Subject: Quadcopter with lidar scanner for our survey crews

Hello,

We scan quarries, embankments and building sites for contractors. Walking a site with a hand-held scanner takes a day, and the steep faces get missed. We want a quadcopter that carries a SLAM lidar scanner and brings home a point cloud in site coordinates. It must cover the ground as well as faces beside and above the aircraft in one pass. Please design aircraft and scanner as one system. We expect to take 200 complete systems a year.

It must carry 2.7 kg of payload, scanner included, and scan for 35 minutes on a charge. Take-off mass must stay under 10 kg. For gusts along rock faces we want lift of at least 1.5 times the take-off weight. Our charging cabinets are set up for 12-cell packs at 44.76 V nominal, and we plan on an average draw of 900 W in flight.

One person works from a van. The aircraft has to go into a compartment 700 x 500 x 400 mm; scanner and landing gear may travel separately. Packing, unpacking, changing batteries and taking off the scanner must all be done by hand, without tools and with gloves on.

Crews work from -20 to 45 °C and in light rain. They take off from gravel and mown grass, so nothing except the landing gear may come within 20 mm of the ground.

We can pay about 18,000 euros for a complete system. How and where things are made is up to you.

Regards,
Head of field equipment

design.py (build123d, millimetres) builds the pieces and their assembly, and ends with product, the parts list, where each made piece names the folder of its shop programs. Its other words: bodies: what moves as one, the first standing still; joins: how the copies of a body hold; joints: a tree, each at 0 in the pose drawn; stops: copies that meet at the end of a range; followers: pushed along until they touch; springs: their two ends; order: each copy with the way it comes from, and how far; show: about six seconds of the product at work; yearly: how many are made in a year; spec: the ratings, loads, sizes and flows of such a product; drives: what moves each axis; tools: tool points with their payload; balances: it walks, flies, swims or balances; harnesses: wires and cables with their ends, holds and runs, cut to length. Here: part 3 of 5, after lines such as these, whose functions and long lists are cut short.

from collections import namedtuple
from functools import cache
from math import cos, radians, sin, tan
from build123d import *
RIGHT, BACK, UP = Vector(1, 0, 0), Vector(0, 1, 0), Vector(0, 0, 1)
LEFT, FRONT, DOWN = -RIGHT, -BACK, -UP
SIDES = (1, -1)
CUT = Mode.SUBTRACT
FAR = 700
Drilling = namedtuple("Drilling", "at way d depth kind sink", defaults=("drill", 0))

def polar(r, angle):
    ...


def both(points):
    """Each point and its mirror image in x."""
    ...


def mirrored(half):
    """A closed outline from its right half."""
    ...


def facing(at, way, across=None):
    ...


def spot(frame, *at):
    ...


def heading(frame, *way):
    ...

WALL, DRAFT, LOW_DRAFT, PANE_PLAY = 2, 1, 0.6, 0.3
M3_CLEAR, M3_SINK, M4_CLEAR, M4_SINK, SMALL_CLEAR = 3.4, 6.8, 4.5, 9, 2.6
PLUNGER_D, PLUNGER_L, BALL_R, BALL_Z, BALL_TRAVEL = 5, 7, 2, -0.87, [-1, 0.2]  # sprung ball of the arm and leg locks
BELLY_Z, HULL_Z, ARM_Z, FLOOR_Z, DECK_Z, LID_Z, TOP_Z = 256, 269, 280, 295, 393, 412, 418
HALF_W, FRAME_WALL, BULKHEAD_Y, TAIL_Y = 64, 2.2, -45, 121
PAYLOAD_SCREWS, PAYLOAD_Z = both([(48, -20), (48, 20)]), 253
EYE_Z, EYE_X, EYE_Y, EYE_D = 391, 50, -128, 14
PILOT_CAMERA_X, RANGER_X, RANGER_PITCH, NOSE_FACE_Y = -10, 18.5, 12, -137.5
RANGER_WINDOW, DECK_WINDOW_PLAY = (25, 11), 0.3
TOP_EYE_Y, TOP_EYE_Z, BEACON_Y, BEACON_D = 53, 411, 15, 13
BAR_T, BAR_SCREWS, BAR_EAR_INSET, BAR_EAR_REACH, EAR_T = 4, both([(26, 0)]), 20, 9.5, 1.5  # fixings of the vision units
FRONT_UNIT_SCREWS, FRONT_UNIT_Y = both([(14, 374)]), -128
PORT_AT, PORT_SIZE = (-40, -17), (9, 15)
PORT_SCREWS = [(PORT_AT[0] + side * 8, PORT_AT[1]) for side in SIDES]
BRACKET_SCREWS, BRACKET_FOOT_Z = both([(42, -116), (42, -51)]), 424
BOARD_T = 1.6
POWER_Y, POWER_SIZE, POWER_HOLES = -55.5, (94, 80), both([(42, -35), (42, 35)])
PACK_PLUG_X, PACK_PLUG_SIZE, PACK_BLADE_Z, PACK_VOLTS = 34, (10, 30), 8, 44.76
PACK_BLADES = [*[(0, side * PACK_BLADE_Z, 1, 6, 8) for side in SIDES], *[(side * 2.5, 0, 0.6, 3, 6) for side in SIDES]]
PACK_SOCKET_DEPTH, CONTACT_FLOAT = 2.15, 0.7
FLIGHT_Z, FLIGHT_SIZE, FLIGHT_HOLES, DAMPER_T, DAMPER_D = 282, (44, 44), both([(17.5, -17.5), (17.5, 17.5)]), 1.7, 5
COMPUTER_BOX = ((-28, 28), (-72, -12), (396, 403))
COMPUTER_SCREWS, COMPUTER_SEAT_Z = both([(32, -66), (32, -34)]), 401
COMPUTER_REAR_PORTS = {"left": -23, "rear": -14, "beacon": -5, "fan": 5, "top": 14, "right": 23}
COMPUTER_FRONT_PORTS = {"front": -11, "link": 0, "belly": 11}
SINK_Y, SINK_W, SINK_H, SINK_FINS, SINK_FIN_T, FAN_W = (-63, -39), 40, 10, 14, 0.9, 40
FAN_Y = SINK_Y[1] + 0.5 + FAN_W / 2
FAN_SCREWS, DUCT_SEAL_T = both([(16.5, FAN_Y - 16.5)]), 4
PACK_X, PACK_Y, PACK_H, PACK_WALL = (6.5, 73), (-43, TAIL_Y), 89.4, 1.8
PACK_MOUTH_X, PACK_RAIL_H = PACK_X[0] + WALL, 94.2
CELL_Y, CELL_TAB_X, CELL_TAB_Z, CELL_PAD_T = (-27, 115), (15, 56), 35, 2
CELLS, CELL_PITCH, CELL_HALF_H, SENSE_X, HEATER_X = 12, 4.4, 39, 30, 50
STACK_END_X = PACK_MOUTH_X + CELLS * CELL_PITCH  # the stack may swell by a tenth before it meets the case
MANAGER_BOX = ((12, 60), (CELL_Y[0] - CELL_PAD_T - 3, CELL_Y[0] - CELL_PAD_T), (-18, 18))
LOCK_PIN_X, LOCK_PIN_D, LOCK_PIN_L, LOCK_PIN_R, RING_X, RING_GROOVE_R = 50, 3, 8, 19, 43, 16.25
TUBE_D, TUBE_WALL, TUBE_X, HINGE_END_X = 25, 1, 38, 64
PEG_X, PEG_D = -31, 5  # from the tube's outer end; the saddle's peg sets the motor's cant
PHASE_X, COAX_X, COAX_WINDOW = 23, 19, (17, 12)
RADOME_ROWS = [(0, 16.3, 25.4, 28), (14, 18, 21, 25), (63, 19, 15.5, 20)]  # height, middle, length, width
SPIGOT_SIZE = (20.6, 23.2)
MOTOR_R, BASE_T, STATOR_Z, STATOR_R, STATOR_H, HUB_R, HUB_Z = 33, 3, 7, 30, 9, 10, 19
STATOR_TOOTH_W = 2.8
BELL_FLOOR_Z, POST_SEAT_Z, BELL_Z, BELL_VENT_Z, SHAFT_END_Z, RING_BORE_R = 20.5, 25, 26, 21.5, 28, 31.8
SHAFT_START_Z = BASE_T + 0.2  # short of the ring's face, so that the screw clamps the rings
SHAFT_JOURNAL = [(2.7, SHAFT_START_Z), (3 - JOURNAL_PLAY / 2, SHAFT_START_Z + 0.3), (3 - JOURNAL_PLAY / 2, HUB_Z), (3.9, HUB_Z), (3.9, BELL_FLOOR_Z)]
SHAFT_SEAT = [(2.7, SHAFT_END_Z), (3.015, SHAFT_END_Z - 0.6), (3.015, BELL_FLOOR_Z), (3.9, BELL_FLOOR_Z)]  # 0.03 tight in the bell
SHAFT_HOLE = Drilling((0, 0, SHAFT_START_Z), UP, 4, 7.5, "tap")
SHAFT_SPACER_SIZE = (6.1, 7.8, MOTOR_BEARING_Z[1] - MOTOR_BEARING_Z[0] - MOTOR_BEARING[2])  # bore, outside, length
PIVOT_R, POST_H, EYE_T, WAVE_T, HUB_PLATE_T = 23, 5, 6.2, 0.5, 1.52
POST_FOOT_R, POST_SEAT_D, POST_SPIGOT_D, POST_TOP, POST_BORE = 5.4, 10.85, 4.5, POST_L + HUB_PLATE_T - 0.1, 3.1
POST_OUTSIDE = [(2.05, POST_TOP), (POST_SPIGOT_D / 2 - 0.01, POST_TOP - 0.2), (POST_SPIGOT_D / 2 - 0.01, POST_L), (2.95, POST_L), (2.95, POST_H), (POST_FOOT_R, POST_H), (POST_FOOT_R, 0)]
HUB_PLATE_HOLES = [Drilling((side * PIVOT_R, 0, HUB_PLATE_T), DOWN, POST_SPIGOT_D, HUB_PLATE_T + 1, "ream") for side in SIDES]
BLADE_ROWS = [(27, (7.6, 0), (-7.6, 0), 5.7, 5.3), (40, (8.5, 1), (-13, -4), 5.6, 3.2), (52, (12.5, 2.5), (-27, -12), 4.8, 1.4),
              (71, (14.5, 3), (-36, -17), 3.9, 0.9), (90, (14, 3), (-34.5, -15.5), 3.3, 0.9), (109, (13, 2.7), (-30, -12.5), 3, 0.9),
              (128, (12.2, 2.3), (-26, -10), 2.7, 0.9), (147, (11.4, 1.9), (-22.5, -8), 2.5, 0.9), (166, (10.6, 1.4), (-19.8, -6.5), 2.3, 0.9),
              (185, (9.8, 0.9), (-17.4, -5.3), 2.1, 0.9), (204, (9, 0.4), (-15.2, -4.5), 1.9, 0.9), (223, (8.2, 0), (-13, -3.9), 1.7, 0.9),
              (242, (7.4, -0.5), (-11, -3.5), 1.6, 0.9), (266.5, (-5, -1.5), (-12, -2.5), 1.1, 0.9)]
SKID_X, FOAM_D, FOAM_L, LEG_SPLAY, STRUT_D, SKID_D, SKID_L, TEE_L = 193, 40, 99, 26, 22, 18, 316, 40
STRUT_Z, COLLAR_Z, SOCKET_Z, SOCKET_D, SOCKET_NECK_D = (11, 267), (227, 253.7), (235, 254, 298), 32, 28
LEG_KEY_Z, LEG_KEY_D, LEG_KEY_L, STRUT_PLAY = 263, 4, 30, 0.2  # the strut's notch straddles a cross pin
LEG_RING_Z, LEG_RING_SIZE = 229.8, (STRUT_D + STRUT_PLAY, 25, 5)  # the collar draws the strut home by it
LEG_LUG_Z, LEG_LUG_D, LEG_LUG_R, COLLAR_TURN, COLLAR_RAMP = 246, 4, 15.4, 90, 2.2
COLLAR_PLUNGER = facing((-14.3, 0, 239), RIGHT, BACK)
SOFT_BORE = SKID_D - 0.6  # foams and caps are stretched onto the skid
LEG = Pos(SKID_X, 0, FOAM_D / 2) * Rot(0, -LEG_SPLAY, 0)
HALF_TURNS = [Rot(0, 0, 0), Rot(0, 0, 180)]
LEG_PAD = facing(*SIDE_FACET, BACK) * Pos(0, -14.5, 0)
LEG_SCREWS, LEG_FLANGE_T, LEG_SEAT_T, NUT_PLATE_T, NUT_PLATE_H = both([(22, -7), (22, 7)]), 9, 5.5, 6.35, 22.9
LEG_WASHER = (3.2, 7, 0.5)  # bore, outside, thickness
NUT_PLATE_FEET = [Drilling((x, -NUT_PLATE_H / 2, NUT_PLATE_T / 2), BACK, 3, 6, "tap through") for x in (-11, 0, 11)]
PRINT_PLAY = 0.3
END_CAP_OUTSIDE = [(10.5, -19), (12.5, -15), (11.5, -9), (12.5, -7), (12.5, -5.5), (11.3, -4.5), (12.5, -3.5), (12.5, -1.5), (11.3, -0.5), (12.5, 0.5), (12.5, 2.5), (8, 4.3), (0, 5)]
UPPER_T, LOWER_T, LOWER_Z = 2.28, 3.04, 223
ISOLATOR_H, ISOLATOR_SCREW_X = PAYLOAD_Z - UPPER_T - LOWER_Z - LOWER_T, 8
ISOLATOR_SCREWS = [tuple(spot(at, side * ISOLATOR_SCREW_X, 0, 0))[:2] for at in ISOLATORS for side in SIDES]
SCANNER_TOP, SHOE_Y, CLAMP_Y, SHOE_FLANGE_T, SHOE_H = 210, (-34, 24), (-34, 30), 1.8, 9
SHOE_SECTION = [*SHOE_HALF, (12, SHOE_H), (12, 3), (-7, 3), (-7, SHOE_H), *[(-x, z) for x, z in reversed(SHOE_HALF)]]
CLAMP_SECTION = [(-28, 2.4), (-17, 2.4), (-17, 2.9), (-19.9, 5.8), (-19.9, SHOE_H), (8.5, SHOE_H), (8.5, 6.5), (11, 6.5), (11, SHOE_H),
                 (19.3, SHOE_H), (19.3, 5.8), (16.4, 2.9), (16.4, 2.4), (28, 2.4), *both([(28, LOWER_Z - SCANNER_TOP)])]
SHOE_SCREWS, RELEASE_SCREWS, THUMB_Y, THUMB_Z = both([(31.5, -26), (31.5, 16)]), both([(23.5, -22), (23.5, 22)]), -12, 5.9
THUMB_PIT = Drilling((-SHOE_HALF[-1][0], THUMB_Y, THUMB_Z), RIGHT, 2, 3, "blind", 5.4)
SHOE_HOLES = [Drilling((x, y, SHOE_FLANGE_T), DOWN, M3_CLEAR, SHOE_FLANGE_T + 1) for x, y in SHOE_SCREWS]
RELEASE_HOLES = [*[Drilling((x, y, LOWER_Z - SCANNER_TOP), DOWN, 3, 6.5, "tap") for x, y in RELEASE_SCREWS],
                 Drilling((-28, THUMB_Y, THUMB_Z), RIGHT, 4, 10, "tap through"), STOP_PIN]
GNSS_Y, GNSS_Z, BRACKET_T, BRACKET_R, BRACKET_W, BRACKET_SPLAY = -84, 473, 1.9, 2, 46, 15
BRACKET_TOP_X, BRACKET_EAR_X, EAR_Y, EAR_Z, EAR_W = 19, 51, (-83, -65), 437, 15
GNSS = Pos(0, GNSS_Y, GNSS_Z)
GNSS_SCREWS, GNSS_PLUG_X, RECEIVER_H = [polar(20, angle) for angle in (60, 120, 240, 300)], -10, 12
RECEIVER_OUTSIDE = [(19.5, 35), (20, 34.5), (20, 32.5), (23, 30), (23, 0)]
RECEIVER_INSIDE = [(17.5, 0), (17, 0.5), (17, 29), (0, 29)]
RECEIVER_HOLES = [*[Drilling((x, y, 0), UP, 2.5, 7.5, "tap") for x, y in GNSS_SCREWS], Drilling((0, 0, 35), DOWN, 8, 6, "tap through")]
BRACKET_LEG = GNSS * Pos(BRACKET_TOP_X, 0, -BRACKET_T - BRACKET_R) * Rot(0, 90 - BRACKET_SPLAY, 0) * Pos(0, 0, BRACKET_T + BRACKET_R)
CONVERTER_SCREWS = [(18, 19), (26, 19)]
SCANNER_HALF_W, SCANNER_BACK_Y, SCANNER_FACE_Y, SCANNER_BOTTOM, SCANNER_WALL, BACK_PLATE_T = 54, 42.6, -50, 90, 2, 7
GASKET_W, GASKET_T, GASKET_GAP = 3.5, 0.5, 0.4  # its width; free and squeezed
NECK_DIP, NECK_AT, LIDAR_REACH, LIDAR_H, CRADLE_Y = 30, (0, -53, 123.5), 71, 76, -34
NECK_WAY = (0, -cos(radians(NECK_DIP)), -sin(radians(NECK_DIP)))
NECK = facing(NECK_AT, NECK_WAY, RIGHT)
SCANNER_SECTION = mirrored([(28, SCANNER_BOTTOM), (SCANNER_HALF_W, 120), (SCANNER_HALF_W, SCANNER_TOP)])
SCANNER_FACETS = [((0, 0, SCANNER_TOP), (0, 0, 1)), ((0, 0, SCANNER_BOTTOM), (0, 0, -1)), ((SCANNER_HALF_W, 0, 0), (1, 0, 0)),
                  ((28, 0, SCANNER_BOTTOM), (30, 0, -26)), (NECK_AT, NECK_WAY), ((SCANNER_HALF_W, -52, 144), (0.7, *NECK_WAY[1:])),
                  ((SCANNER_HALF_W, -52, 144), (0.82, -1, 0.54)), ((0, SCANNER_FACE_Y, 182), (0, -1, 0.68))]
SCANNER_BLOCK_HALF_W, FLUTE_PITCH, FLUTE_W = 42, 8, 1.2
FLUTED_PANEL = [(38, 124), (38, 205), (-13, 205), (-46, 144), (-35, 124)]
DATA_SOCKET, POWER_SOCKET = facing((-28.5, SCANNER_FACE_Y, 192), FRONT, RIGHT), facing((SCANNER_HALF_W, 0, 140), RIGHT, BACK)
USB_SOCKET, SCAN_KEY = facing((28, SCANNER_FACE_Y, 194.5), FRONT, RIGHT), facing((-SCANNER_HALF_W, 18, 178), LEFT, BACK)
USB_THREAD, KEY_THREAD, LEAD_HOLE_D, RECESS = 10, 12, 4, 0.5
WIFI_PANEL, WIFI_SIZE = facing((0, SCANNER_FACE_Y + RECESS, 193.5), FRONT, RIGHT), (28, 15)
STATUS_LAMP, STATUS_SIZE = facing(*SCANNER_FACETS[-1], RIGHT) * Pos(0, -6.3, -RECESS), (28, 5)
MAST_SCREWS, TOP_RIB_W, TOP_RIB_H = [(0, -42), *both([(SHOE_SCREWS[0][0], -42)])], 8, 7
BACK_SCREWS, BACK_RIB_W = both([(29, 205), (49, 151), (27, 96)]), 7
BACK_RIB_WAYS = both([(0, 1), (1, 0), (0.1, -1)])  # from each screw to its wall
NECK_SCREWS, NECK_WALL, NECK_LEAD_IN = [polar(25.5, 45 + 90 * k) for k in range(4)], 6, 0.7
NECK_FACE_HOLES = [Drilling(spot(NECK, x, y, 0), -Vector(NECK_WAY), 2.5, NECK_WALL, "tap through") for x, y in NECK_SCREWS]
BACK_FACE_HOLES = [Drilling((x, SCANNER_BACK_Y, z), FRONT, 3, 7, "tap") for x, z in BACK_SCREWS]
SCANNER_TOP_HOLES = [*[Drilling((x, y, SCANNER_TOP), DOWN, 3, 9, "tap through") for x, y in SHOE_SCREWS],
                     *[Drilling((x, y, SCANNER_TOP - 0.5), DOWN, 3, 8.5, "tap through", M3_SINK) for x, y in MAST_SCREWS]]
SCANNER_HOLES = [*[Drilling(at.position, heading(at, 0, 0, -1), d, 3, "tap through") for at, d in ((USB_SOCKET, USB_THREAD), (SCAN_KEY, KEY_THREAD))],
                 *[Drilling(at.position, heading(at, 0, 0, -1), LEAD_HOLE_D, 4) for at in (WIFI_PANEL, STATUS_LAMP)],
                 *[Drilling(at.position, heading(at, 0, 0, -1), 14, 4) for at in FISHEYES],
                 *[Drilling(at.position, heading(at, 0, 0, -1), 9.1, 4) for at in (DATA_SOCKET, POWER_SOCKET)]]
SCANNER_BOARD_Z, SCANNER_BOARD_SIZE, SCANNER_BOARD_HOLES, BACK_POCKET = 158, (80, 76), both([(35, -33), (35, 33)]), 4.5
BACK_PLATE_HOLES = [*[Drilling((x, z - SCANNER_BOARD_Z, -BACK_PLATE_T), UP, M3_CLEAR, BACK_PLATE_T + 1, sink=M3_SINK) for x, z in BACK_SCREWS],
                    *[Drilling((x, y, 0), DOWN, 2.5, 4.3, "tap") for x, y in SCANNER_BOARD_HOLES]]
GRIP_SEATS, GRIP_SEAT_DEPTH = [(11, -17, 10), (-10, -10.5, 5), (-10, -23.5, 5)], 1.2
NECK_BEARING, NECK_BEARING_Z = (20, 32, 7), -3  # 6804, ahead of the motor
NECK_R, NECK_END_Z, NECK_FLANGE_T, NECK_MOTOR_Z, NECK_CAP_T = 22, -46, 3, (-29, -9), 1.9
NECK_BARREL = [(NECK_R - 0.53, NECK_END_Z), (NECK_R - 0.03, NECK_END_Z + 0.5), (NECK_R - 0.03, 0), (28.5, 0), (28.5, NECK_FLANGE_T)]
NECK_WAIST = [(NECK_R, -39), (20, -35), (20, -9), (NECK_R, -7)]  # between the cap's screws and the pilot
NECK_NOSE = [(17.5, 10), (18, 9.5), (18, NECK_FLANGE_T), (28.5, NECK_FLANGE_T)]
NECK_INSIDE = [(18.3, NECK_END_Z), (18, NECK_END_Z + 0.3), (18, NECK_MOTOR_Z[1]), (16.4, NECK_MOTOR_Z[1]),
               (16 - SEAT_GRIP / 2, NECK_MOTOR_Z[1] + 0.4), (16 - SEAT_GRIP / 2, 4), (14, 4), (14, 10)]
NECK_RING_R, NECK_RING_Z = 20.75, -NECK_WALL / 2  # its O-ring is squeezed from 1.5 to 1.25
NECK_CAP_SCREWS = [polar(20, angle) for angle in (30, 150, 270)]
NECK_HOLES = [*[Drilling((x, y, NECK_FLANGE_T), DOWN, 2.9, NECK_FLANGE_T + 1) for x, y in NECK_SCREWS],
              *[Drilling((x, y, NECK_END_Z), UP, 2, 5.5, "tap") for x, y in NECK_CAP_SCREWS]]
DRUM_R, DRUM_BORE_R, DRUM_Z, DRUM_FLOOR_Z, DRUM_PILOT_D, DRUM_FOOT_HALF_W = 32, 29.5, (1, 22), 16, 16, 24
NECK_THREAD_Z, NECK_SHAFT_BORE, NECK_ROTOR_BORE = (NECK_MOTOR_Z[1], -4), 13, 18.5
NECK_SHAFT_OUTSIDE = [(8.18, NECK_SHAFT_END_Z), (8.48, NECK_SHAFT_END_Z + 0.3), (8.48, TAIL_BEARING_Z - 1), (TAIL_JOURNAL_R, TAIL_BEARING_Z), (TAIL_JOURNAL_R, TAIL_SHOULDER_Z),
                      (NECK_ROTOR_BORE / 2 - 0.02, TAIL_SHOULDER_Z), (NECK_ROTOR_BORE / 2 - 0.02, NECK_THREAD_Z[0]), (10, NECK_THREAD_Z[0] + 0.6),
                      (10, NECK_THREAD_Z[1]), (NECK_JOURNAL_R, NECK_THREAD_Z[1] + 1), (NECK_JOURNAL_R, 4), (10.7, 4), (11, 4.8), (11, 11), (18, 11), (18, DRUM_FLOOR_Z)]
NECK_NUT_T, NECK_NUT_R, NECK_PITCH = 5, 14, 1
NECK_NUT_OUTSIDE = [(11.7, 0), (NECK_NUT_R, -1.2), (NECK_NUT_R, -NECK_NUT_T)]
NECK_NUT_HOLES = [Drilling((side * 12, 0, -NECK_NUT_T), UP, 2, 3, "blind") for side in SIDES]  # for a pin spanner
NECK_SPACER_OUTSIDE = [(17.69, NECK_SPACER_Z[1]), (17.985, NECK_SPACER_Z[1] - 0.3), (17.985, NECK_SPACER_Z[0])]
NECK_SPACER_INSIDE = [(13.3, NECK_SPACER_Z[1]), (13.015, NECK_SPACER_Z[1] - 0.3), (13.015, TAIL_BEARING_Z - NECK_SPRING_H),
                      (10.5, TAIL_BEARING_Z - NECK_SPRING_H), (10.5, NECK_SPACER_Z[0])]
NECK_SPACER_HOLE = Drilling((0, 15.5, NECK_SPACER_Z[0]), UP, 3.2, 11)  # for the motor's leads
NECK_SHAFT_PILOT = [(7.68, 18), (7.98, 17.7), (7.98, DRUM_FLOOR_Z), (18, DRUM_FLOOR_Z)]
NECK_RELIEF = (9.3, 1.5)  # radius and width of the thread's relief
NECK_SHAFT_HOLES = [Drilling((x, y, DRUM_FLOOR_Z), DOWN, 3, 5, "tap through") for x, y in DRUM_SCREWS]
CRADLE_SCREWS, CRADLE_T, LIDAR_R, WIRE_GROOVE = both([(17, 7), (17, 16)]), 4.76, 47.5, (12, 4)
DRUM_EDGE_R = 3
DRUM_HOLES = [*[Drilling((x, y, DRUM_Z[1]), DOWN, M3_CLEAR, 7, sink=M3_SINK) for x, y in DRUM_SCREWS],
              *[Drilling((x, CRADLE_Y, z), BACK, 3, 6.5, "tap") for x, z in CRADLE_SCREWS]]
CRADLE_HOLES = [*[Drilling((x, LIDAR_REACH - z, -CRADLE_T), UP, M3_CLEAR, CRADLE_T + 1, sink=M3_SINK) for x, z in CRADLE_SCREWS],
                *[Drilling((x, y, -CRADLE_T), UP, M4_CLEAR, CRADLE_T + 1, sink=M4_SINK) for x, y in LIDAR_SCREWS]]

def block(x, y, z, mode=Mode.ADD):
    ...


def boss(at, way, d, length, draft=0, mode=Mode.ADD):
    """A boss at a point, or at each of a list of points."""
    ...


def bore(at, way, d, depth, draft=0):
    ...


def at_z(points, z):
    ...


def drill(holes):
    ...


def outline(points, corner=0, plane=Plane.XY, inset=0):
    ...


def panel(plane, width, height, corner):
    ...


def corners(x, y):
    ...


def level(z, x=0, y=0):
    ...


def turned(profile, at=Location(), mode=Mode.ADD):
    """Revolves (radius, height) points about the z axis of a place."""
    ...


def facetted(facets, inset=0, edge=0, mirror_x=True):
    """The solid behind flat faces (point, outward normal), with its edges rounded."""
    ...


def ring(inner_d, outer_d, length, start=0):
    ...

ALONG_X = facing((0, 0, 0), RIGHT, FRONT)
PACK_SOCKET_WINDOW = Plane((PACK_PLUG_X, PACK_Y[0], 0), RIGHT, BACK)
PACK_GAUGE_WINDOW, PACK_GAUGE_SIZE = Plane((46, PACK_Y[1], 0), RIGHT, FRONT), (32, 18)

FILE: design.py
def make_motor_shaft():
    with BuildPart() as shaft:
        turned([(0, SHAFT_START_Z), *SHAFT_JOURNAL, *reversed(SHAFT_SEAT), (0, SHAFT_END_Z)])
        drill([SHAFT_HOLE])
    return shaft.part


def make_shaft_spacer():
    return ring(*SHAFT_SPACER_SIZE)


def make_pivot_post():
    with BuildPart() as post:
        turned([(POST_BORE / 2, POST_TOP), *POST_OUTSIDE, (POST_BORE / 2, 0)])
    return post.part


def make_hub_plate():
    with BuildPart() as plate:
        with BuildSketch():
            SlotOverall(2 * PIVOT_R + 16, 17)
            with Locations(*both([(9, 0)])):
                RectangleRounded(15, 12, 4, mode=CUT)
        extrude(amount=HUB_PLATE_T)
        drill(HUB_PLATE_HOLES)
    return plate.part


def blade_section(row, hand):
    radius, lead, trail, thick, land = row
    lead, trail = Vector(hand * lead[0], lead[1]), Vector(hand * trail[0], trail[1])
    crest, half = lead + (trail - lead) * 0.4 + Vector(0, 0.4 * (thick - land)), Vector(0, land / 2)
    with BuildSketch(Plane.YZ.offset(radius - PIVOT_R)) as section:
        with BuildLine():
            Spline(lead + half, crest + Vector(0, thick / 2), trail + half)
            Line(trail + half, trail - half)
            Spline(trail - half, crest - Vector(0, thick / 2), lead - half)
            Line(lead - half, lead + half)
        make_face()
    return section.sketch


def blade(hand):
    with BuildPart() as part:
        sections = [blade_section(row, hand) for row in BLADE_ROWS]
        for stretch in (sections[:2], sections[1:-1], sections[-2:]):  # neck, aerofoil, swept tip
            loft(stretch)
        Cylinder(9, EYE_T)
        Cylinder(3.05, EYE_T, mode=CUT)
    return part.part


def make_ccw_blade():
    return blade(1)


def make_cw_blade():
    return blade(-1)

# ======== Legs


def make_leg_socket():
    up = heading(LEG, 0, 0, 1)
    with BuildPart() as socket:
        turned([(0, SOCKET_Z[0]), (SOCKET_NECK_D / 2 - 1, SOCKET_Z[0]), (SOCKET_NECK_D / 2, SOCKET_Z[0] + 1.5), (SOCKET_NECK_D / 2, SOCKET_Z[1]), (SOCKET_D / 2, SOCKET_Z[1]),
                (SOCKET_D / 2, SOCKET_Z[2] - 3), (SOCKET_D / 2 - 3, SOCKET_Z[2]), (0, SOCKET_Z[2])], LEG)
        extrude(panel(Plane(LEG_PAD), 56, 25, 4), LEG_FLANGE_T)
        extrude(outline(corners((-40, 40), (-15, 40)), plane=Plane(LEG_PAD)), -40, mode=CUT)
        block((0, HALF_W + 0.6), (-20, 20), (0, HULL_Z - 0.1), CUT)  # the bottom cover drops past this flat
        boss(spot(LEG, 0, -LEG_LUG_R, LEG_LUG_Z), BACK, LEG_LUG_D, 2 * LEG_LUG_R)
        bore((LEG * COLLAR_PLUNGER).position, heading(LEG, 1, 0, 0), 3.9, 1.4, 45)
        bore(spot(LEG, 0, 0, SOCKET_Z[0]), up, STRUT_D + STRUT_PLAY, STRUT_Z[1] - SOCKET_Z[0])
        bore(spot(LEG, 0, -SOCKET_D / 2, LEG_KEY_Z), BACK, LEG_KEY_D + 0.1, SOCKET_D)
        bore(spot(LEG, 0, 0, SOCKET_Z[0]), up, STRUT_D + 1.2, 0.6, 45)
        for x, y in LEG_SCREWS:
            bore(spot(LEG_PAD, x, y, 0), heading(LEG_PAD, 0, 0, 1), M3_CLEAR, LEG_SEAT_T)
            bore(spot(LEG_PAD, x, y, LEG_SEAT_T), heading(LEG_PAD, 0, 0, 1), LEG_WASHER[1] + 2 * PRINT_PLAY, LEG_FLANGE_T)
    return socket.part


NUT_PLATE_HOLES = [Drilling((x, y, NUT_PLATE_T), DOWN, 3, NUT_PLATE_T, "tap through") for x, y in LEG_SCREWS]


def make_nut_plate():
    with BuildPart() as plate:
        with BuildSketch():
            RectangleRounded(54, NUT_PLATE_H, 3)
            with Locations((0, 1)):
                RectangleRounded(34, 13, 3, mode=CUT)
        extrude(amount=NUT_PLATE_T)
        drill(NUT_PLATE_HOLES + NUT_PLATE_FEET)
    return plate.part


def make_leg_collar():
    """A quarter turn hooks it over the socket's two lugs, on which its ramps draw the strut home, and a sprung ball clicks in."""
    low, half = LEG_LUG_Z - LEG_LUG_D / 2 - PRINT_PLAY, LEG_LUG_D / 2 + 0.1
    with BuildPart() as track:
        block((-half, FAR), (-half, FAR), (low, COLLAR_Z[1]))
        split(bisect_by=Plane((0, 0, LEG_LUG_Z), z_dir=(-tan(radians(COLLAR_RAMP)), 0, 1)).offset(LEG_LUG_D / 2), keep=Keep.BOTTOM)
        block((0, FAR), (-half, half + PRINT_PLAY), (low, COLLAR_Z[1]))
        boss((0, 0, 0), UP, 2 * (LEG_LUG_R + PRINT_PLAY), FAR, mode=Mode.INTERSECT)
    with BuildPart() as collar:
        turned([(0, COLLAR_Z[0]), (13.4, COLLAR_Z[0]), (14.2, COLLAR_Z[0] + 0.8), (14.4, 232), (16.9, 235.5), (16.9, COLLAR_Z[1]), (0, COLLAR_Z[1])])
        extrude(panel(Plane((-17, 0, 240), RIGHT, FRONT), 11, 18, 3), 5.5, both=True)
        for z, d in ((COLLAR_Z[0], STRUT_D), (LEG_RING_Z, LEG_RING_SIZE[1]), (SOCKET_Z[0] - PRINT_PLAY, SOCKET_NECK_D)):
            bore((0, 0, z), UP, d + PRINT_PLAY, 30)
        bore((0, 0, COLLAR_Z[1]), DOWN, SOCKET_NECK_D + 1.5, 0.8, 45)
        add([turn * track.part for turn in HALF_TURNS], mode=CUT)
        bore(spot(COLLAR_PLUNGER, 0, 0, 1), LEFT, PLUNGER_D + 0.1, PLUNGER_L + 3)
    return collar.part


def make_leg_ring():
    return ring(*LEG_RING_SIZE)


def make_skid_tee():
    with BuildPart() as tee:
        with BuildSketch(level(1)):
            Ellipse(10.5, 18)
        with BuildSketch(level(10)):
            Ellipse(12.8, 15)
        with BuildSketch(level(17)):
            Ellipse(13, 13.01)
        loft()
        boss((0, 0, 16), UP, 25.8, 20)
        boss((0, -TEE_L / 2, 0), BACK, SKID_D + 4.5, TEE_L)
        bore((0, -TEE_L / 2, 0), BACK, SKID_D + PRINT_PLAY, TEE_L)
        bore((0, 0, STRUT_Z[0]), UP, STRUT_D + PRINT_PLAY, 30)
    return tee.part


def make_skid_foam():
    return ring(SOFT_BORE, FOAM_D, FOAM_L)


def make_skid_cap():
    with BuildPart() as cap:
        turned([(0, 0), (SOFT_BORE / 2, 0), (SOFT_BORE / 2, END_CAP_OUTSIDE[0][1]), *END_CAP_OUTSIDE])
    return cap.part


# ======== Mounting kit


def make_upper_plate():
    with BuildPart() as plate:
        with BuildSketch():
            RectangleRounded(116, 126, 10)
            RectangleRounded(72, 52, 10, mode=CUT)
            with Locations((0, 44), (0, -44)):
                RectangleRounded(36, 22, 6, mode=CUT)
            with Locations(*PAYLOAD_SCREWS, *ISOLATOR_SCREWS):
                Circle(M3_CLEAR / 2, mode=CUT)
        extrude(amount=UPPER_T)
    return plate.part


def make_lower_plate():
    quarter = [(30, 14), (55, 34), (27, 62), (12, 32)]
    with BuildPart() as plate:
        with BuildSketch():
            add(outline(mirrored([*[(x, -y) for x, y in reversed(quarter)], *quarter]), 3))
            RectangleRounded(30, 40, 8, mode=CUT)
            with Locations(*RELEASE_SCREWS, *ISOLATOR_SCREWS):
                Circle(M3_CLEAR / 2, mode=CUT)
        extrude(amount=LOWER_T)
    return plate.part


def make_release_clamp():
    with BuildPart() as clamp:
        extrude(outline(CLAMP_SECTION, plane=Plane.XZ.offset(-CLAMP_Y[1])), CLAMP_Y[1] - CLAMP_Y[0])
        drill(RELEASE_HOLES)
    return clamp.part


def make_release_shoe():
    with BuildPart() as shoe:
        extrude(outline(SHOE_SECTION, plane=Plane.XZ.offset(-SHOE_Y[1])), SHOE_Y[1] - SHOE_Y[0])
        drill([*SHOE_HOLES, THUMB_PIT])
    return shoe.part


BRACKET_BEND = 90 - BRACKET_SPLAY
BRACKET_RISE = (2 * BRACKET_R + BRACKET_T) * (1 - cos(radians(BRACKET_BEND)))
BRACKET_LEG_L = (GNSS_Z - BRACKET_T - BRACKET_FOOT_Z - BRACKET_RISE) / sin(radians(BRACKET_BEND))
BRACKET_FOOT_X = (BRACKET_TOP_X + (2 * BRACKET_R + BRACKET_T) * sin(radians(BRACKET_BEND)) + BRACKET_LEG_L * cos(radians(BRACKET_BEND)), BRACKET_EAR_X - BRACKET_R)
BRACKET_FOOT_Y = (BRACKET_SCREWS[0][1] - GNSS_Y - 5, BRACKET_SCREWS[-1][1] - GNSS_Y + 5)
BRACKET_WINDOW, EAR_HOLE_D, GNSS_PLUG_HOLE_D = (BRACKET_LEG_L - 10, 29), 7, 9
EAR_RISE = EAR_Z - BRACKET_FOOT_Z - BRACKET_T - BRACKET_R
BRACKET_TOP_HOLES = [*[(x, y, 2.9) for x, y in GNSS_SCREWS], (GNSS_PLUG_X, 0, GNSS_PLUG_HOLE_D)]
BRACKET_HOLES = [*[Drilling(spot(GNSS.inverse() * BRACKET_LEG, x, y, 0), heading(BRACKET_LEG, 0, 0, -1), M3_CLEAR, BRACKET_T + 0.2) for x, y in CONVERTER_SCREWS],
                 *[Drilling((x, y - GNSS_Y, BRACKET_FOOT_Z - GNSS_Z), UP, M3_CLEAR, BRACKET_T + 0.2) for x, y in BRACKET_SCREWS]]


def make_antenna_bracket():
    leg, foot_z, half = Plane(GNSS.inverse() * BRACKET_LEG), BRACKET_FOOT_Z - GNSS_Z, BRACKET_W / 2

    def bend(x, y, z, centre_z, angle):
        edge = outline(corners(y, (z, z + BRACKET_T)), plane=Plane.YZ.offset(x))
        revolve(edge, Axis((x, 0, centre_z), BACK if angle > 0 else FRONT), abs(angle))

    with BuildPart() as bracket:
        block((0, BRACKET_TOP_X), (-half, half), (-BRACKET_T, 0))
        bend(BRACKET_TOP_X, (-half, half), -BRACKET_T, -BRACKET_T - BRACKET_R, BRACKET_BEND)
        with BuildSketch(leg):
            with Locations((BRACKET_LEG_L / 2, 0)):
                Rectangle(BRACKET_LEG_L, BRACKET_W)
                RectangleRounded(*BRACKET_WINDOW, 3, mode=CUT)
        extrude(amount=-BRACKET_T)
        bend(BRACKET_FOOT_X[0], (-half, half), foot_z, foot_z + BRACKET_T + BRACKET_R, BRACKET_BEND)
        extrude(outline(corners(BRACKET_FOOT_X, BRACKET_FOOT_Y), 3, level(foot_z)), BRACKET_T)
        for y in (y - GNSS_Y for y in EAR_Y):
            bend(BRACKET_FOOT_X[1], (y - EAR_W / 2, y + EAR_W / 2), foot_z, foot_z + BRACKET_T + BRACKET_R, -90)
            with BuildSketch(Plane((BRACKET_EAR_X, y, EAR_Z - GNSS_Z), BACK, RIGHT)):
                Rectangle(EAR_W, EAR_RISE, align=(Align.CENTER, Align.MAX))
                Circle(EAR_W / 2)
                Circle(EAR_HOLE_D / 2, mode=CUT)
            extrude(amount=BRACKET_T)
        mirror(about=Plane.YZ)
        for x, y, d in BRACKET_TOP_HOLES:
            bore((x, y, 0), DOWN, d, BRACKET_T)
        drill(BRACKET_HOLES)
    return bracket.part


def make_receiver_housing():
    with BuildPart() as housing:
        turned([(0, RECEIVER_OUTSIDE[0][1]), *RECEIVER_OUTSIDE, *RECEIVER_INSIDE])
        drill(RECEIVER_HOLES)
    return housing.part


# ======== Scanner


def scanner_skin(inset=0, edge=0):
    front_block = [((0, 0, SCANNER_TOP - 0.5), (0, 0, 1)), ((SCANNER_BLOCK_HALF_W, 0, 0), (1, 0, 0)), ((0, SCANNER_FACE_Y, 0), (0, -1, 0)),
                   ((0, 0, 150), (0, 0, -1)), ((0, 0, 0), (0, 1, 0))]
    return facetted(SCANNER_FACETS, inset, edge) + facetted(front_block, inset, edge)


def back_ribs_outline():
    """Ribs along the walls take the back plate's screws."""
    with BuildSketch() as sketch:
        for (x, z), (dx, dz) in zip(BACK_SCREWS, BACK_RIB_WAYS):
            SlotCenterPoint((x + 5 * dx, z + 5 * dz), (x, z), BACK_RIB_W)
    return sketch.sketch


def scanner_casting(stock=0):
    """stock is left on the back face for the mill."""
    back = SCANNER_BACK_Y + stock
    with BuildPart() as room:
        add(scanner_skin(SCANNER_WALL))
        split(bisect_by=Plane(NECK).offset(-NECK_WALL), keep=Keep.BOTTOM)
        for x, y in MAST_SCREWS:
            block((x - TOP_RIB_W / 2, x + TOP_RIB_W / 2), (-FAR, FAR), (SCANNER_TOP - TOP_RIB_H, FAR), CUT)
        extrude(Plane.XZ.offset(-back) * back_ribs_outline(), 120, mode=CUT)
    with BuildPart() as housing:
        add(scanner_skin(edge=2))
        add(room.part, mode=CUT)
        split(bisect_by=Plane.XZ.offset(-back))
        for side in SIDES:
            with BuildSketch(Plane.YZ.offset(side * SCANNER_HALF_W)):
                with Locations(Pos(0, 165) * Rot(0, 0, 55)), GridLocations(0, FLUTE_PITCH, 1, 13):
                    Rectangle(200, FLUTE_W)
                add(outline(FLUTED_PANEL, 5), mode=Mode.INTERSECT)
                add(outline(FLUTED_PANEL, 6, inset=-FLUTE_W / 2) - outline(FLUTED_PANEL, 4, inset=FLUTE_W / 2))
                with Locations(tuple((SCAN_KEY if side < 0 else POWER_SOCKET).position)[1:]):
                    Circle(8.7)
                    Circle(7.5, mode=CUT)
            extrude(amount=-side * 0.5, mode=CUT)
        extrude(panel(Plane(WIFI_PANEL), *WIFI_SIZE, 1.5), RECESS, mode=CUT)
        extrude(panel(Plane(STATUS_LAMP), *STATUS_SIZE, 2.4), 2 * RECESS, dir=FRONT, mode=CUT)
    return housing.part


def make_scanner_housing():
    with BuildPart() as housing:
        add(scanner_casting())
        bore(NECK_AT, -Vector(NECK_WAY), 2 * NECK_R, NECK_WALL + 1)
        bore(NECK_AT, -Vector(NECK_WAY), 2 * (NECK_R + NECK_LEAD_IN), 2 * NECK_LEAD_IN, 45)
        drill([*NECK_FACE_HOLES, *BACK_FACE_HOLES, *SCANNER_TOP_HOLES, *SCANNER_HOLES])
    return housing.part


def back_plate_outline(inset=0, corner=2):
    return outline([(x, z - SCANNER_BOARD_Z) for x, z in SCANNER_SECTION], corner, inset=inset)


def back_pocket_outline():
    """The board stands on four lands at the pocket's sides."""
    return outline(mirrored([(19, -58), (29, -46), (29, -26), (45, -26), (45, 26), (29, 26), (29, 46)]), 5)


def make_back_plate():
    with BuildPart() as plate:
        extrude(back_plate_outline(), -BACK_PLATE_T)
        extrude(back_pocket_outline(), -BACK_POCKET, mode=CUT)
        for x, y, d in GRIP_SEATS:
            bore((x, y, -BACK_PLATE_T), UP, d, GRIP_SEAT_DEPTH)
        drill(BACK_PLATE_HOLES)
    return plate.part


def make_back_gasket():
    ribs, rim, opening = Pos(0, -SCANNER_BOARD_Z) * back_ribs_outline(), back_plate_outline(), back_plate_outline(GASKET_W)
    with BuildPart() as gasket:
        with BuildSketch():
            add(rim)
            add(opening - ribs, mode=CUT)
            with Locations(*[(x, z - SCANNER_BOARD_Z) for x, z in BACK_SCREWS]):
                Circle(M3_CLEAR / 2, mode=CUT)
        extrude(amount=GASKET_T)
    return gasket.part


def make_neck_housing():
    with BuildPart() as housing:
        turned([*NECK_BARREL, *reversed(NECK_NOSE), *reversed(NECK_INSIDE)])
        turned(NECK_WAIST, mode=CUT)
        turned(corners((NECK_RING_R, NECK_R), (NECK_RING_Z - 1, NECK_RING_Z + 1)), mode=CUT)
        drill(NECK_HOLES)
    return housing.part


def make_neck_shaft():
    with BuildPart() as shaft:
        turned([(NECK_SHAFT_BORE / 2, NECK_SHAFT_OUTSIDE[0][1]), *NECK_SHAFT_OUTSIDE, *reversed(NECK_SHAFT_PILOT), (NECK_SHAFT_BORE / 2, NECK_SHAFT_PILOT[0][1])])
        turned(corners((NECK_RELIEF[0], 11), (NECK_THREAD_Z[1], NECK_THREAD_Z[1] + NECK_RELIEF[1])), mode=CUT)
        drill(NECK_SHAFT_HOLES)
    return shaft.part


def make_neck_nut():
    with BuildPart() as nut:
        turned([(NECK_BEARING[0] / 2, 0), *NECK_NUT_OUTSIDE, (NECK_BEARING[0] / 2, -NECK_NUT_T)])
        drill(NECK_NUT_HOLES)
    return nut.part


def make_neck_spacer():
    """Stands behind the stator and carries the tail bearing with its spring."""
    with BuildPart() as spacer:
        turned([*NECK_SPACER_OUTSIDE, *reversed(NECK_SPACER_INSIDE)])
        drill([NECK_SPACER_HOLE])
    return spacer.part


NECK_LEADS, NECK_LEAD_HOLE = {"motor": (0, 13.9), "encoder": (-13, -4)}, 5.5


def make_neck_cap():
    with BuildPart() as cap:
        with BuildSketch():
            Circle(NECK_R - 0.2)
            Circle(NECK_SHAFT_BORE / 2 + 0.1, mode=CUT)
            for x, y in NECK_CAP_SCREWS:
                SlotCenterPoint((1.1 * x, 1.1 * y), (x, y), 2.3, mode=CUT)
            with Locations(*NECK_LEADS.values()):
                Circle(NECK_LEAD_HOLE / 2, mode=CUT)
        extrude(amount=NECK_CAP_T)
    return cap.part


def drum_outline():
    with BuildSketch() as sketch:
        Circle(DRUM_R)
        add(outline(mirrored([(DRUM_FOOT_HALF_W, CRADLE_Y), polar(DRUM_R, -14)])))
    return sketch.sketch


def drum_groove_outline():
    return outline(corners((-WIRE_GROOVE[0] / 2, WIRE_GROOVE[0] / 2), (CRADLE_Y - 8, 0)))


def make_neck_drum():
    with BuildPart() as drum:
        extrude(level(DRUM_Z[0]) * drum_outline(), DRUM_Z[1] - DRUM_Z[0])
        fillet(drum.edges().group_by(Axis.Z)[-1], DRUM_EDGE_R)
        bore((0, 0, 0), UP, 2 * DRUM_BORE_R, DRUM_FLOOR_Z)
        bore((0, 0, 0), UP, DRUM_PILOT_D, DRUM_Z[1])
        extrude(level(DRUM_Z[1]) * drum_groove_outline(), -WIRE_GROOVE[1], mode=CUT)
        drill(DRUM_HOLES)
    return drum.part


def make_cradle_plate():
    with BuildPart() as plate:
        with BuildSketch() as sketch:
            Circle(LIDAR_R)
            Rectangle(2 * DRUM_FOOT_HALF_W, LIDAR_REACH - DRUM_Z[0], align=(Align.CENTER, Align.MIN))
            fillet(sketch.vertices().filter_by_position(Axis.Y, 1, FAR), 3)
        extrude(amount=-CRADLE_T)
        drill(CRADLE_HOLES)
    return plate.part


# ======== Bought parts

# head diameter, head height, key
SCREW_HEADS = {("ISO4762", 2): (3.8, 2, 1.5), ("ISO4762", 2.5): (4.5, 2.5, 2), ("ISO4762", 3): (5.5, 3, 2.5),
               ("ISO7380", 2.5): (4.7, 1.4, 1.5), ("ISO7380", 3): (5.7, 1.65, 2), ("ISO7380", 4): (7.6, 2.2, 2.5),
               ("ISO10642", 3): (6.7, 1.86, 2), ("ISO10642", 4): (8.96, 2.48, 2.5), ("TAPPING", 2.2): (4.2, 1.8, 1.5), ("TAPPING", 2.9): (5.5, 2.4, 2)}


@cache
def screw(name):
    standard, size = SCREWS[name].split()
    d, length = map(float, size.lstrip("M").split("x"))
    head_d, head_h, key = SCREW_HEADS[standard, d]
    r = head_d / 2
    head = {"ISO4762": [(d / 2, 0), (r, 0), (r, head_h - 0.3), (r - 0.3, head_h)],
            "ISO7380": [(d / 2, 0), (r, 0), (r, 0.15 * head_h), (0.8 * r, 0.6 * head_h), (0.48 * r, head_h)],
            "ISO10642": [(d / 2, -head_h), (r, 0)],
            "TAPPING": [(d / 2, 0), (r, 0), (r, 0.58 * head_h), (0.66 * r, head_h)]}[standard]
    with BuildPart() as part:
        turned([(0, -length), (0.38 * d, -length), (d / 2, 0.12 * d - length), *head, (0, head[-1][1])])
        with BuildSketch(level(head[-1][1])):
            RegularPolygon(key / 2, 6, major_radius=False)
        extrude(amount=-0.55 * head_h, mode=CUT)
    return part.part


def make_lock_nut():
    with BuildPart() as nut:
        with BuildSketch():
            RegularPolygon(2.75, 6, major_radius=False, rotation=30)
        extrude(amount=2.4)
        boss((0, 0, 2.4), UP, 5.2, 1.6, 14)
        bore((0, 0, 0), UP, 3, 4)
    return nut.part


def dowel(d, length):
    with BuildPart() as pin:
        boss((0, 0, 0), UP, d, length)
        chamfer(pin.edges().filter_by(GeomType.CIRCLE), d / 10)
    return pin.part


def make_plunger():
    floor = BALL_Z + BALL_TRAVEL[0] - BALL_R
    lip = (BALL_R ** 2 - (BALL_Z + BALL_TRAVEL[1]) ** 2) ** 0.5
    with BuildPart() as body:
        turned([(0, -PLUNGER_L), (PLUNGER_D / 2 - 0.3, -PLUNGER_L), (PLUNGER_D / 2, 0.3 - PLUNGER_L), (PLUNGER_D / 2, 0),
                (lip, 0), (BALL_R + 0.05, -0.4), (BALL_R + 0.05, floor), (0, floor)])
    return body.part


def make_plunger_ball():
    with BuildPart() as ball:
        with Locations((0, 0, BALL_Z)):
            Sphere(BALL_R)
    return ball.part


def arm_tube(pair):
    """The lock pin clocks it in the hinge end. It has a hole for the saddle's peg of either hand."""
    with BuildPart() as tube:
        turned(corners((TUBE_D / 2 - TUBE_WALL, TUBE_D / 2), (TUBE_X, pair[0].reach)), ALONG_X)
        bore((LOCK_PIN_X, 0, 0), UP, LOCK_PIN_D + 0.02, TUBE_D)
        for arm in pair:
            bore((arm.reach + PEG_X, 0, 0), heading(arm.hinge.inverse() * arm.tip, *DOWN), PEG_D + 0.05, TUBE_D)
    return tube.part


def make_strut():
    notch = LEG_KEY_D + 0.1
    with BuildPart() as strut:
        turned(corners((STRUT_D / 2 - 1.5, STRUT_D / 2), STRUT_Z))
        extrude(panel(Plane((0, 0, STRUT_Z[1]), RIGHT, FRONT), notch, 2 * (STRUT_Z[1] - LEG_KEY_Z) + notch + 1, notch), STRUT_D, both=True, mode=CUT)
    return strut.part


def gap_pad(width, height, thickness):  # as squeezed
    with BuildPart() as pad:
        block((-width / 2, width / 2), (-height / 2, height / 2), (0, thickness))
    return pad.part


def make_board_damper():  # one half of a two-piece grommet
    with BuildPart() as damper:
        turned([(2, -0.7), (DAMPER_D / 2, -0.7), (DAMPER_D / 2, 0), (3.5, 0), (3.5, DAMPER_T), (2, DAMPER_T)])
    return damper.part


def o_ring_on(groove_r):
    with BuildPart() as seal:
        Torus(groove_r + 0.75, 0.75)
    return seal.part


def make_stator():  # 24 wound teeth
    with BuildPart() as stator:
        with BuildSketch(level(STATOR_Z)):
            Circle(18)
            with PolarLocations(23, 24, 7.5):
                Rectangle(12, STATOR_TOOTH_W)
            with PolarLocations(STATOR_R - 0.8, 24, 7.5):
                Rectangle(1.2, 6)
            Circle(HUB_R, mode=CUT)
        extrude(amount=STATOR_H)
        with BuildSketch(level(STATOR_Z - 2.2)):
            with PolarLocations(23.2, 24, 7.5):
                Rectangle(9.6, 4.4)
        extrude(amount=STATOR_H + 4.4)
        bore((0, 0, STATOR_Z), UP, 2 * HUB_R + 1, 0.6, 45)
        block((PHASE_X - 2, PHASE_X + 2), (-5, 5), (STATOR_Z - 3, STATOR_Z - 1))
    return stator.part


def make_magnet_ring():  # 28 magnets in a steel band
    with BuildPart() as rotor:
        turned(corners((RING_BORE_R, MOTOR_R), (BASE_T + 0.7, HUB_Z)))
        with BuildSketch(level(STATOR_Z - 0.5)):
            with PolarLocations(STATOR_R + 1.2, 28):
                Rectangle(1.7, 5.4)
        extrude(amount=STATOR_H + 1)
    return rotor.part

def make_radio_antenna():
    with BuildPart() as antenna:
        extrude(panel(level(0, RADOME_ROWS[0][1]), SPIGOT_SIZE[0] - 1, SPIGOT_SIZE[1] - 1, 3.5), BOARD_T)
        block((COAX_X - 0.5, COAX_X + 0.5), (-6, 6), (BOARD_T, 53))
    return antenna.part


def make_rtk_antenna():  # stacked patch on its amplifier
    with BuildPart() as antenna:
        boss((0, 0, 0), UP, 43, 5)
        extrude(panel(level(5), 30, 30, 4), 6)
        extrude(panel(level(11), 22, 22, 3), 5)
    return antenna.part


def vision_bar(baseline, lens_d=EYE_D, lens_h=2.4, ranger_h=2.4, hole_d=0, ears=SIDES):
    """A stereo pair and an infrared ranger on one stiff bar."""
    with BuildPart() as bar:
        extrude(panel(Plane.XY, baseline + EYE_D + 0.4, EYE_D + 0.4, 3), -BAR_T)
        for side in SIDES:
            turned([(0, 0), (lens_d / 2, 0), (lens_d / 2, lens_h), (lens_d / 2 - 1, lens_h), (3, lens_h - 1), (0, lens_h - 0.3)], Pos(side * baseline / 2, 0, 0))
        extrude(panel(Plane.XY, *RANGER_WINDOW, 6), ranger_h)
        bore(both([(RANGER_PITCH / 2, 0, ranger_h)]), DOWN, 8.5, 0.4)
        for x in (side * (baseline / 2 - BAR_EAR_INSET) for side in ears):
            block((x - 3, x + 3), (-EAR_T / 2, EAR_T / 2), (-BAR_EAR_REACH - 3, -BAR_T))
            bore((x, -EAR_T / 2, -BAR_EAR_REACH), BACK, SMALL_CLEAR, EAR_T)
        if hole_d:
            bore(at_z(BAR_SCREWS, 0), DOWN, hole_d, BAR_T)
    return bar.part


def make_front_sensors():
    with BuildPart() as unit:
        block((-EYE_X, EYE_X), (-111, -106), (-5, 5))
        block((-21, 26), (NOSE_FACE_Y + 5, -111), (-12, 12))
        block((-17, 17), (FRONT_UNIT_Y, FRONT_UNIT_Y + EAR_T), (-20, -12))
        bore([(x, FRONT_UNIT_Y, z - EYE_Z) for x, z in FRONT_UNIT_SCREWS], BACK, SMALL_CLEAR, EAR_T)
        for x, y, d, length in [*[(side * EYE_X, EYE_Y, EYE_D, 22) for side in SIDES], (PILOT_CAMERA_X, NOSE_FACE_Y + 2, 15, 5)]:
            turned([(0, -length), (d / 2, -length), (d / 2, 0), (d / 2 - 1, 0), (3.5, -1.2), (2, -0.5), (0, -0.3)], facing((x, y, 0), FRONT, UP))
        for side in SIDES:
            boss((RANGER_X, NOSE_FACE_Y + 5, side * RANGER_PITCH / 2), FRONT, 9.5, 6.3)
    return unit.part


def beacon(height):
    with BuildPart() as lamp:
        r = BEACON_D / 2
        turned([(0, 0), (r + 2, 0), (r + 2, 5), (r, 5), (r, height - 5), (r - 1, height - 2.2), (r - 3, height - 0.6), (0, height)])
    return lamp.part


def make_computer():
    (x0, x1), (y0, y1), (z0, z1) = COMPUTER_BOX
    middle = (z0 + z1) / 2
    with BuildPart() as unit:
        block(*COMPUTER_BOX)
        for x, y in COMPUTER_SCREWS:
            extrude(panel(level(COMPUTER_SEAT_Z, x * 0.95, y), 9, 6, 2), EAR_T)
            bore((x, y, COMPUTER_SEAT_Z), UP, SMALL_CLEAR, EAR_T)
        bore(at_z(FAN_SCREWS, z0), UP, 2, z1 - z0)
        for ports, y in ((COMPUTER_FRONT_PORTS, (y0, y0 + 3)), (COMPUTER_REAR_PORTS, (y1 - 3, y1))):
            for x in ports.values():
                block((x - 3.7, x + 3.7), y, (middle - 2.2, middle + 2.2), CUT)
    return unit.part


def make_fan():
    with BuildPart() as fan:
        extrude(panel(Plane.XY, FAN_W, FAN_W, 4), SINK_H)
        turned(corners((8, 15), (1.5, SINK_H)), mode=CUT)
        block((-14, 14), (-FAN_W / 2, -9), (1.5, SINK_H - 1.5), CUT)
        bore([(x, y - FAN_Y, 0) for x, y in FAN_SCREWS], UP, 2.4, SINK_H)
    return fan.part


USB_MOUTH, USB_DEPTH = (2.6, 8.4), 6.7  # USB-C receptacle
USB_TONGUE = [size + 0.04 for size in USB_MOUTH]


def make_accessory_port():
    height = TOP_Z - DECK_Z - WALL
    with BuildPart() as port:
        extrude(panel(Plane.XY, *PORT_SIZE, 2), height)
        extrude(panel(level(height), *USB_MOUTH, 2), -USB_DEPTH, mode=CUT)
        extrude(panel(level(COMPUTER_SEAT_Z - DECK_Z - WALL), 22, 6, 3), EAR_T)
        bore([(x - PORT_AT[0], 0, 0) for x, y in PORT_SCREWS], UP, SMALL_CLEAR, height)
    return port.part


def make_accessory_plug():
    with BuildPart() as plug:
        extrude(panel(Plane.XY, 8, 13, 2), 24)
        boss((0, 0, 24), UP, 6, 4, 8)
        extrude(panel(Plane.XY, *USB_TONGUE, 2), 0.2 - USB_DEPTH)
    return plug.part


PANEL_PART_L, BEZEL_T, LEAD_STEM_L, PORT_CAP_L = 10, 1, 3, 4


def make_data_port():
    with BuildPart() as port:
        turned([(0, -PANEL_PART_L), (USB_THREAD / 2, -PANEL_PART_L), (USB_THREAD / 2, 0), (6, 0), (6, BEZEL_T), (0, BEZEL_T)])
        extrude(panel(level(BEZEL_T), *USB_MOUTH, 2), -USB_DEPTH, mode=CUT)
    return port.part


def make_port_cap():
    with BuildPart() as cap:
        extrude(panel(Plane.XY, 12, 12, 2), 1.2)
        extrude(panel(Plane.XY, *USB_TONGUE, 2), -PORT_CAP_L)
    return cap.part


def make_scan_key():
    with BuildPart() as key:
        turned([(0, -PANEL_PART_L), (KEY_THREAD / 2, -PANEL_PART_L), (KEY_THREAD / 2, 0), (7, 0), (6.5, BEZEL_T), (5, BEZEL_T), (4, 0.5), (0, 0.5)])
    return key.part


def inlay(size, thickness, corner):
    """A flat unit that is bonded into a recess of this size; its stem takes the lead through the wall."""
    with BuildPart() as unit:
        extrude(panel(Plane.XY, size[0] - 0.8, size[1] - 0.8, corner), thickness)
        turned([(0, -LEAD_STEM_L), (LEAD_HOLE_D / 2 - 0.5, -LEAD_STEM_L), (LEAD_HOLE_D / 2 - 0.2, 0), (0, 0)])
    return unit.part


def make_round_socket():
    with BuildPart() as socket:
        turned([(0, -12), (4.5, -12), (4.5, 0), (7, 0), (7, 1), (6, 2), (3, 2), (3, -5), (0, -5)])
    return socket.part


def make_socket_nut():
    with BuildPart() as nut:
        with BuildSketch():
            RegularPolygon(5.5, 6, major_radius=False)
            Circle(4.5, mode=CUT)
        extrude(amount=-2)
    return nut.part


PLUG_L = 14


def make_round_plug():
    with BuildPart() as plug:
        turned([(0, -6), (3, -6), (3, 0), (4.8, 0), (4.8, 8), (3.8, 9), (2.8, PLUG_L), (0, PLUG_L)])
    return plug.part


def make_battery_plug():
    nose = POWER_Y - PACK_Y[0] - PACK_SOCKET_DEPTH + 0.2
    with BuildPart() as plug:
        extrude(panel(Plane.XY, *PACK_PLUG_SIZE, 1.5), nose)
        chamfer(plug.edges().group_by(Axis.Z)[0], 1)
        for x, z, thick, height, length in PACK_BLADES:
            section = corners((x - thick / 2, x + thick / 2), (z - height / 2, z + height / 2))
            extrude(outline(section, plane=level(nose)), 1 - length)
            extrude(outline(section, plane=level(nose + 1 - length)), -1, taper=10)
    return plug.part


def make_cell_stack():  # twelve pouch cells
    with BuildPart() as stack:
        for k in range(CELLS):
            block((PACK_MOUTH_X + CELL_PITCH * k + 0.2 * (k > 0), PACK_MOUTH_X + CELL_PITCH * (k + 1)), CELL_Y, (-CELL_HALF_H, CELL_HALF_H))
        block((PACK_MOUTH_X, STACK_END_X), (CELL_Y[0] + 2, CELL_Y[1] - 2), (2 - CELL_HALF_H, CELL_HALF_H - 2))
        for x, half, side in (*[(x, 4, 1) for x in CELL_TAB_X], (SENSE_X, 9, -1), (HEATER_X, 3, -1)):
            block((x - half, x + half), (CELL_Y[0] - 6, CELL_Y[0] + 3), (side * CELL_TAB_Z, side * (CELL_TAB_Z + 1)))
    return stack.part


def make_battery_manager():  # funnels centre the blades, and the slots are taller than they by more than the rails' play
    with BuildPart() as unit:
        block(*MANAGER_BOX)
        extrude(panel(PACK_SOCKET_WINDOW.offset(PACK_SOCKET_DEPTH), PACK_PLUG_SIZE[0] + 5, PACK_PLUG_SIZE[1] + 5, 1), 9.5)
        for x, z, thick, height, length in PACK_BLADES:
            funnel = mirrored([(thick / 2 + 0.1 + CONTACT_FLOAT, 0), (thick / 2 + 0.1, 3), (thick / 2 + 0.1, length + 0.3)])
            extrude(outline(funnel, plane=level(z, PACK_PLUG_X + x, PACK_Y[0] + PACK_SOCKET_DEPTH)), height / 2 + CONTACT_FLOAT, both=True, mode=CUT)
    return unit.part


GAUGE_BOARD, GAUGE_SIZE = facing((PACK_GAUGE_WINDOW.origin.X, CELL_Y[1] + CELL_PAD_T, 0), BACK, LEFT), (30, 16, 1.4)


def make_battery_gauge():
    with BuildPart() as gauge:
        extrude(panel(Plane.XY, *GAUGE_SIZE[:2], 2), GAUGE_SIZE[2])
    return gauge.part


TIE_DROP = FLOOR_Z - FRAME_WALL - ARM_Z - 2.8


def make_tie_mount():
    with BuildPart() as mount:
        block((-5, 5), (-5, 5), (-1.2, 0))
        block((-3.5, 3.5), (-2, 2), (-TIE_DROP, 0))
        block((-2, 2), (-2, 2), (1.5 - TIE_DROP, 4 - TIE_DROP), CUT)
    return mount.part


LEAD_D, CLIP_H = 3.6, 3.5


def make_cable_clip():
    with BuildPart() as clip:
        block((-3, 3), (-4, 4), (0, 1.2))
        boss((-3, 0, CLIP_H), RIGHT, LEAD_D + 1.8, 6)
        bore((-3, 0, CLIP_H), RIGHT, LEAD_D, 6)
    return clip.part


def make_isolator():
    with BuildPart() as isolator:
        for x in (-14, -4, 4, 14):
            loop = panel(Plane((x, 0, ISOLATOR_H / 2), BACK, RIGHT), 32, ISOLATOR_H - 5, FAR).wire()
            with BuildSketch(Plane(loop @ 0, z_dir=loop % 0)):
                Circle(0.9)
            sweep(path=loop)
        for z in (0, ISOLATOR_H - 5):
            block((-17, 17), (-4, 4), (z, z + 5))
        for side in SIDES:
            bore((side * ISOLATOR_SCREW_X, 0, 0), UP, 3, ISOLATOR_H)
    return isolator.part


THUMB_L, THUMB_TIP_R = 40, 0.6  # the knob stands beside the scanner's flank, where fingers reach it


def make_thumb_screw():
    with BuildPart() as thumb:
        turned([(0, -THUMB_L), (THUMB_TIP_R, -THUMB_L), (2, 2 - THUMB_TIP_R - THUMB_L), (2, 0), (0, 0)])
        with BuildSketch():
            Circle(8)
            with PolarLocations(8.3, 20):
                Circle(0.8, mode=CUT)
        extrude(amount=9)
    return thumb.part


def make_receiver():
    with BuildPart() as receiver:
        boss((0, 0, 0), UP, 33.8, RECEIVER_H)
        boss((GNSS_PLUG_X, 0, 0), DOWN, GNSS_PLUG_HOLE_D - 0.4, BRACKET_T + 0.3)
        bore((GNSS_PLUG_X, 0, -BRACKET_T - 0.3), UP, 6, 7)
    return receiver.part


STUD_L = 5.5
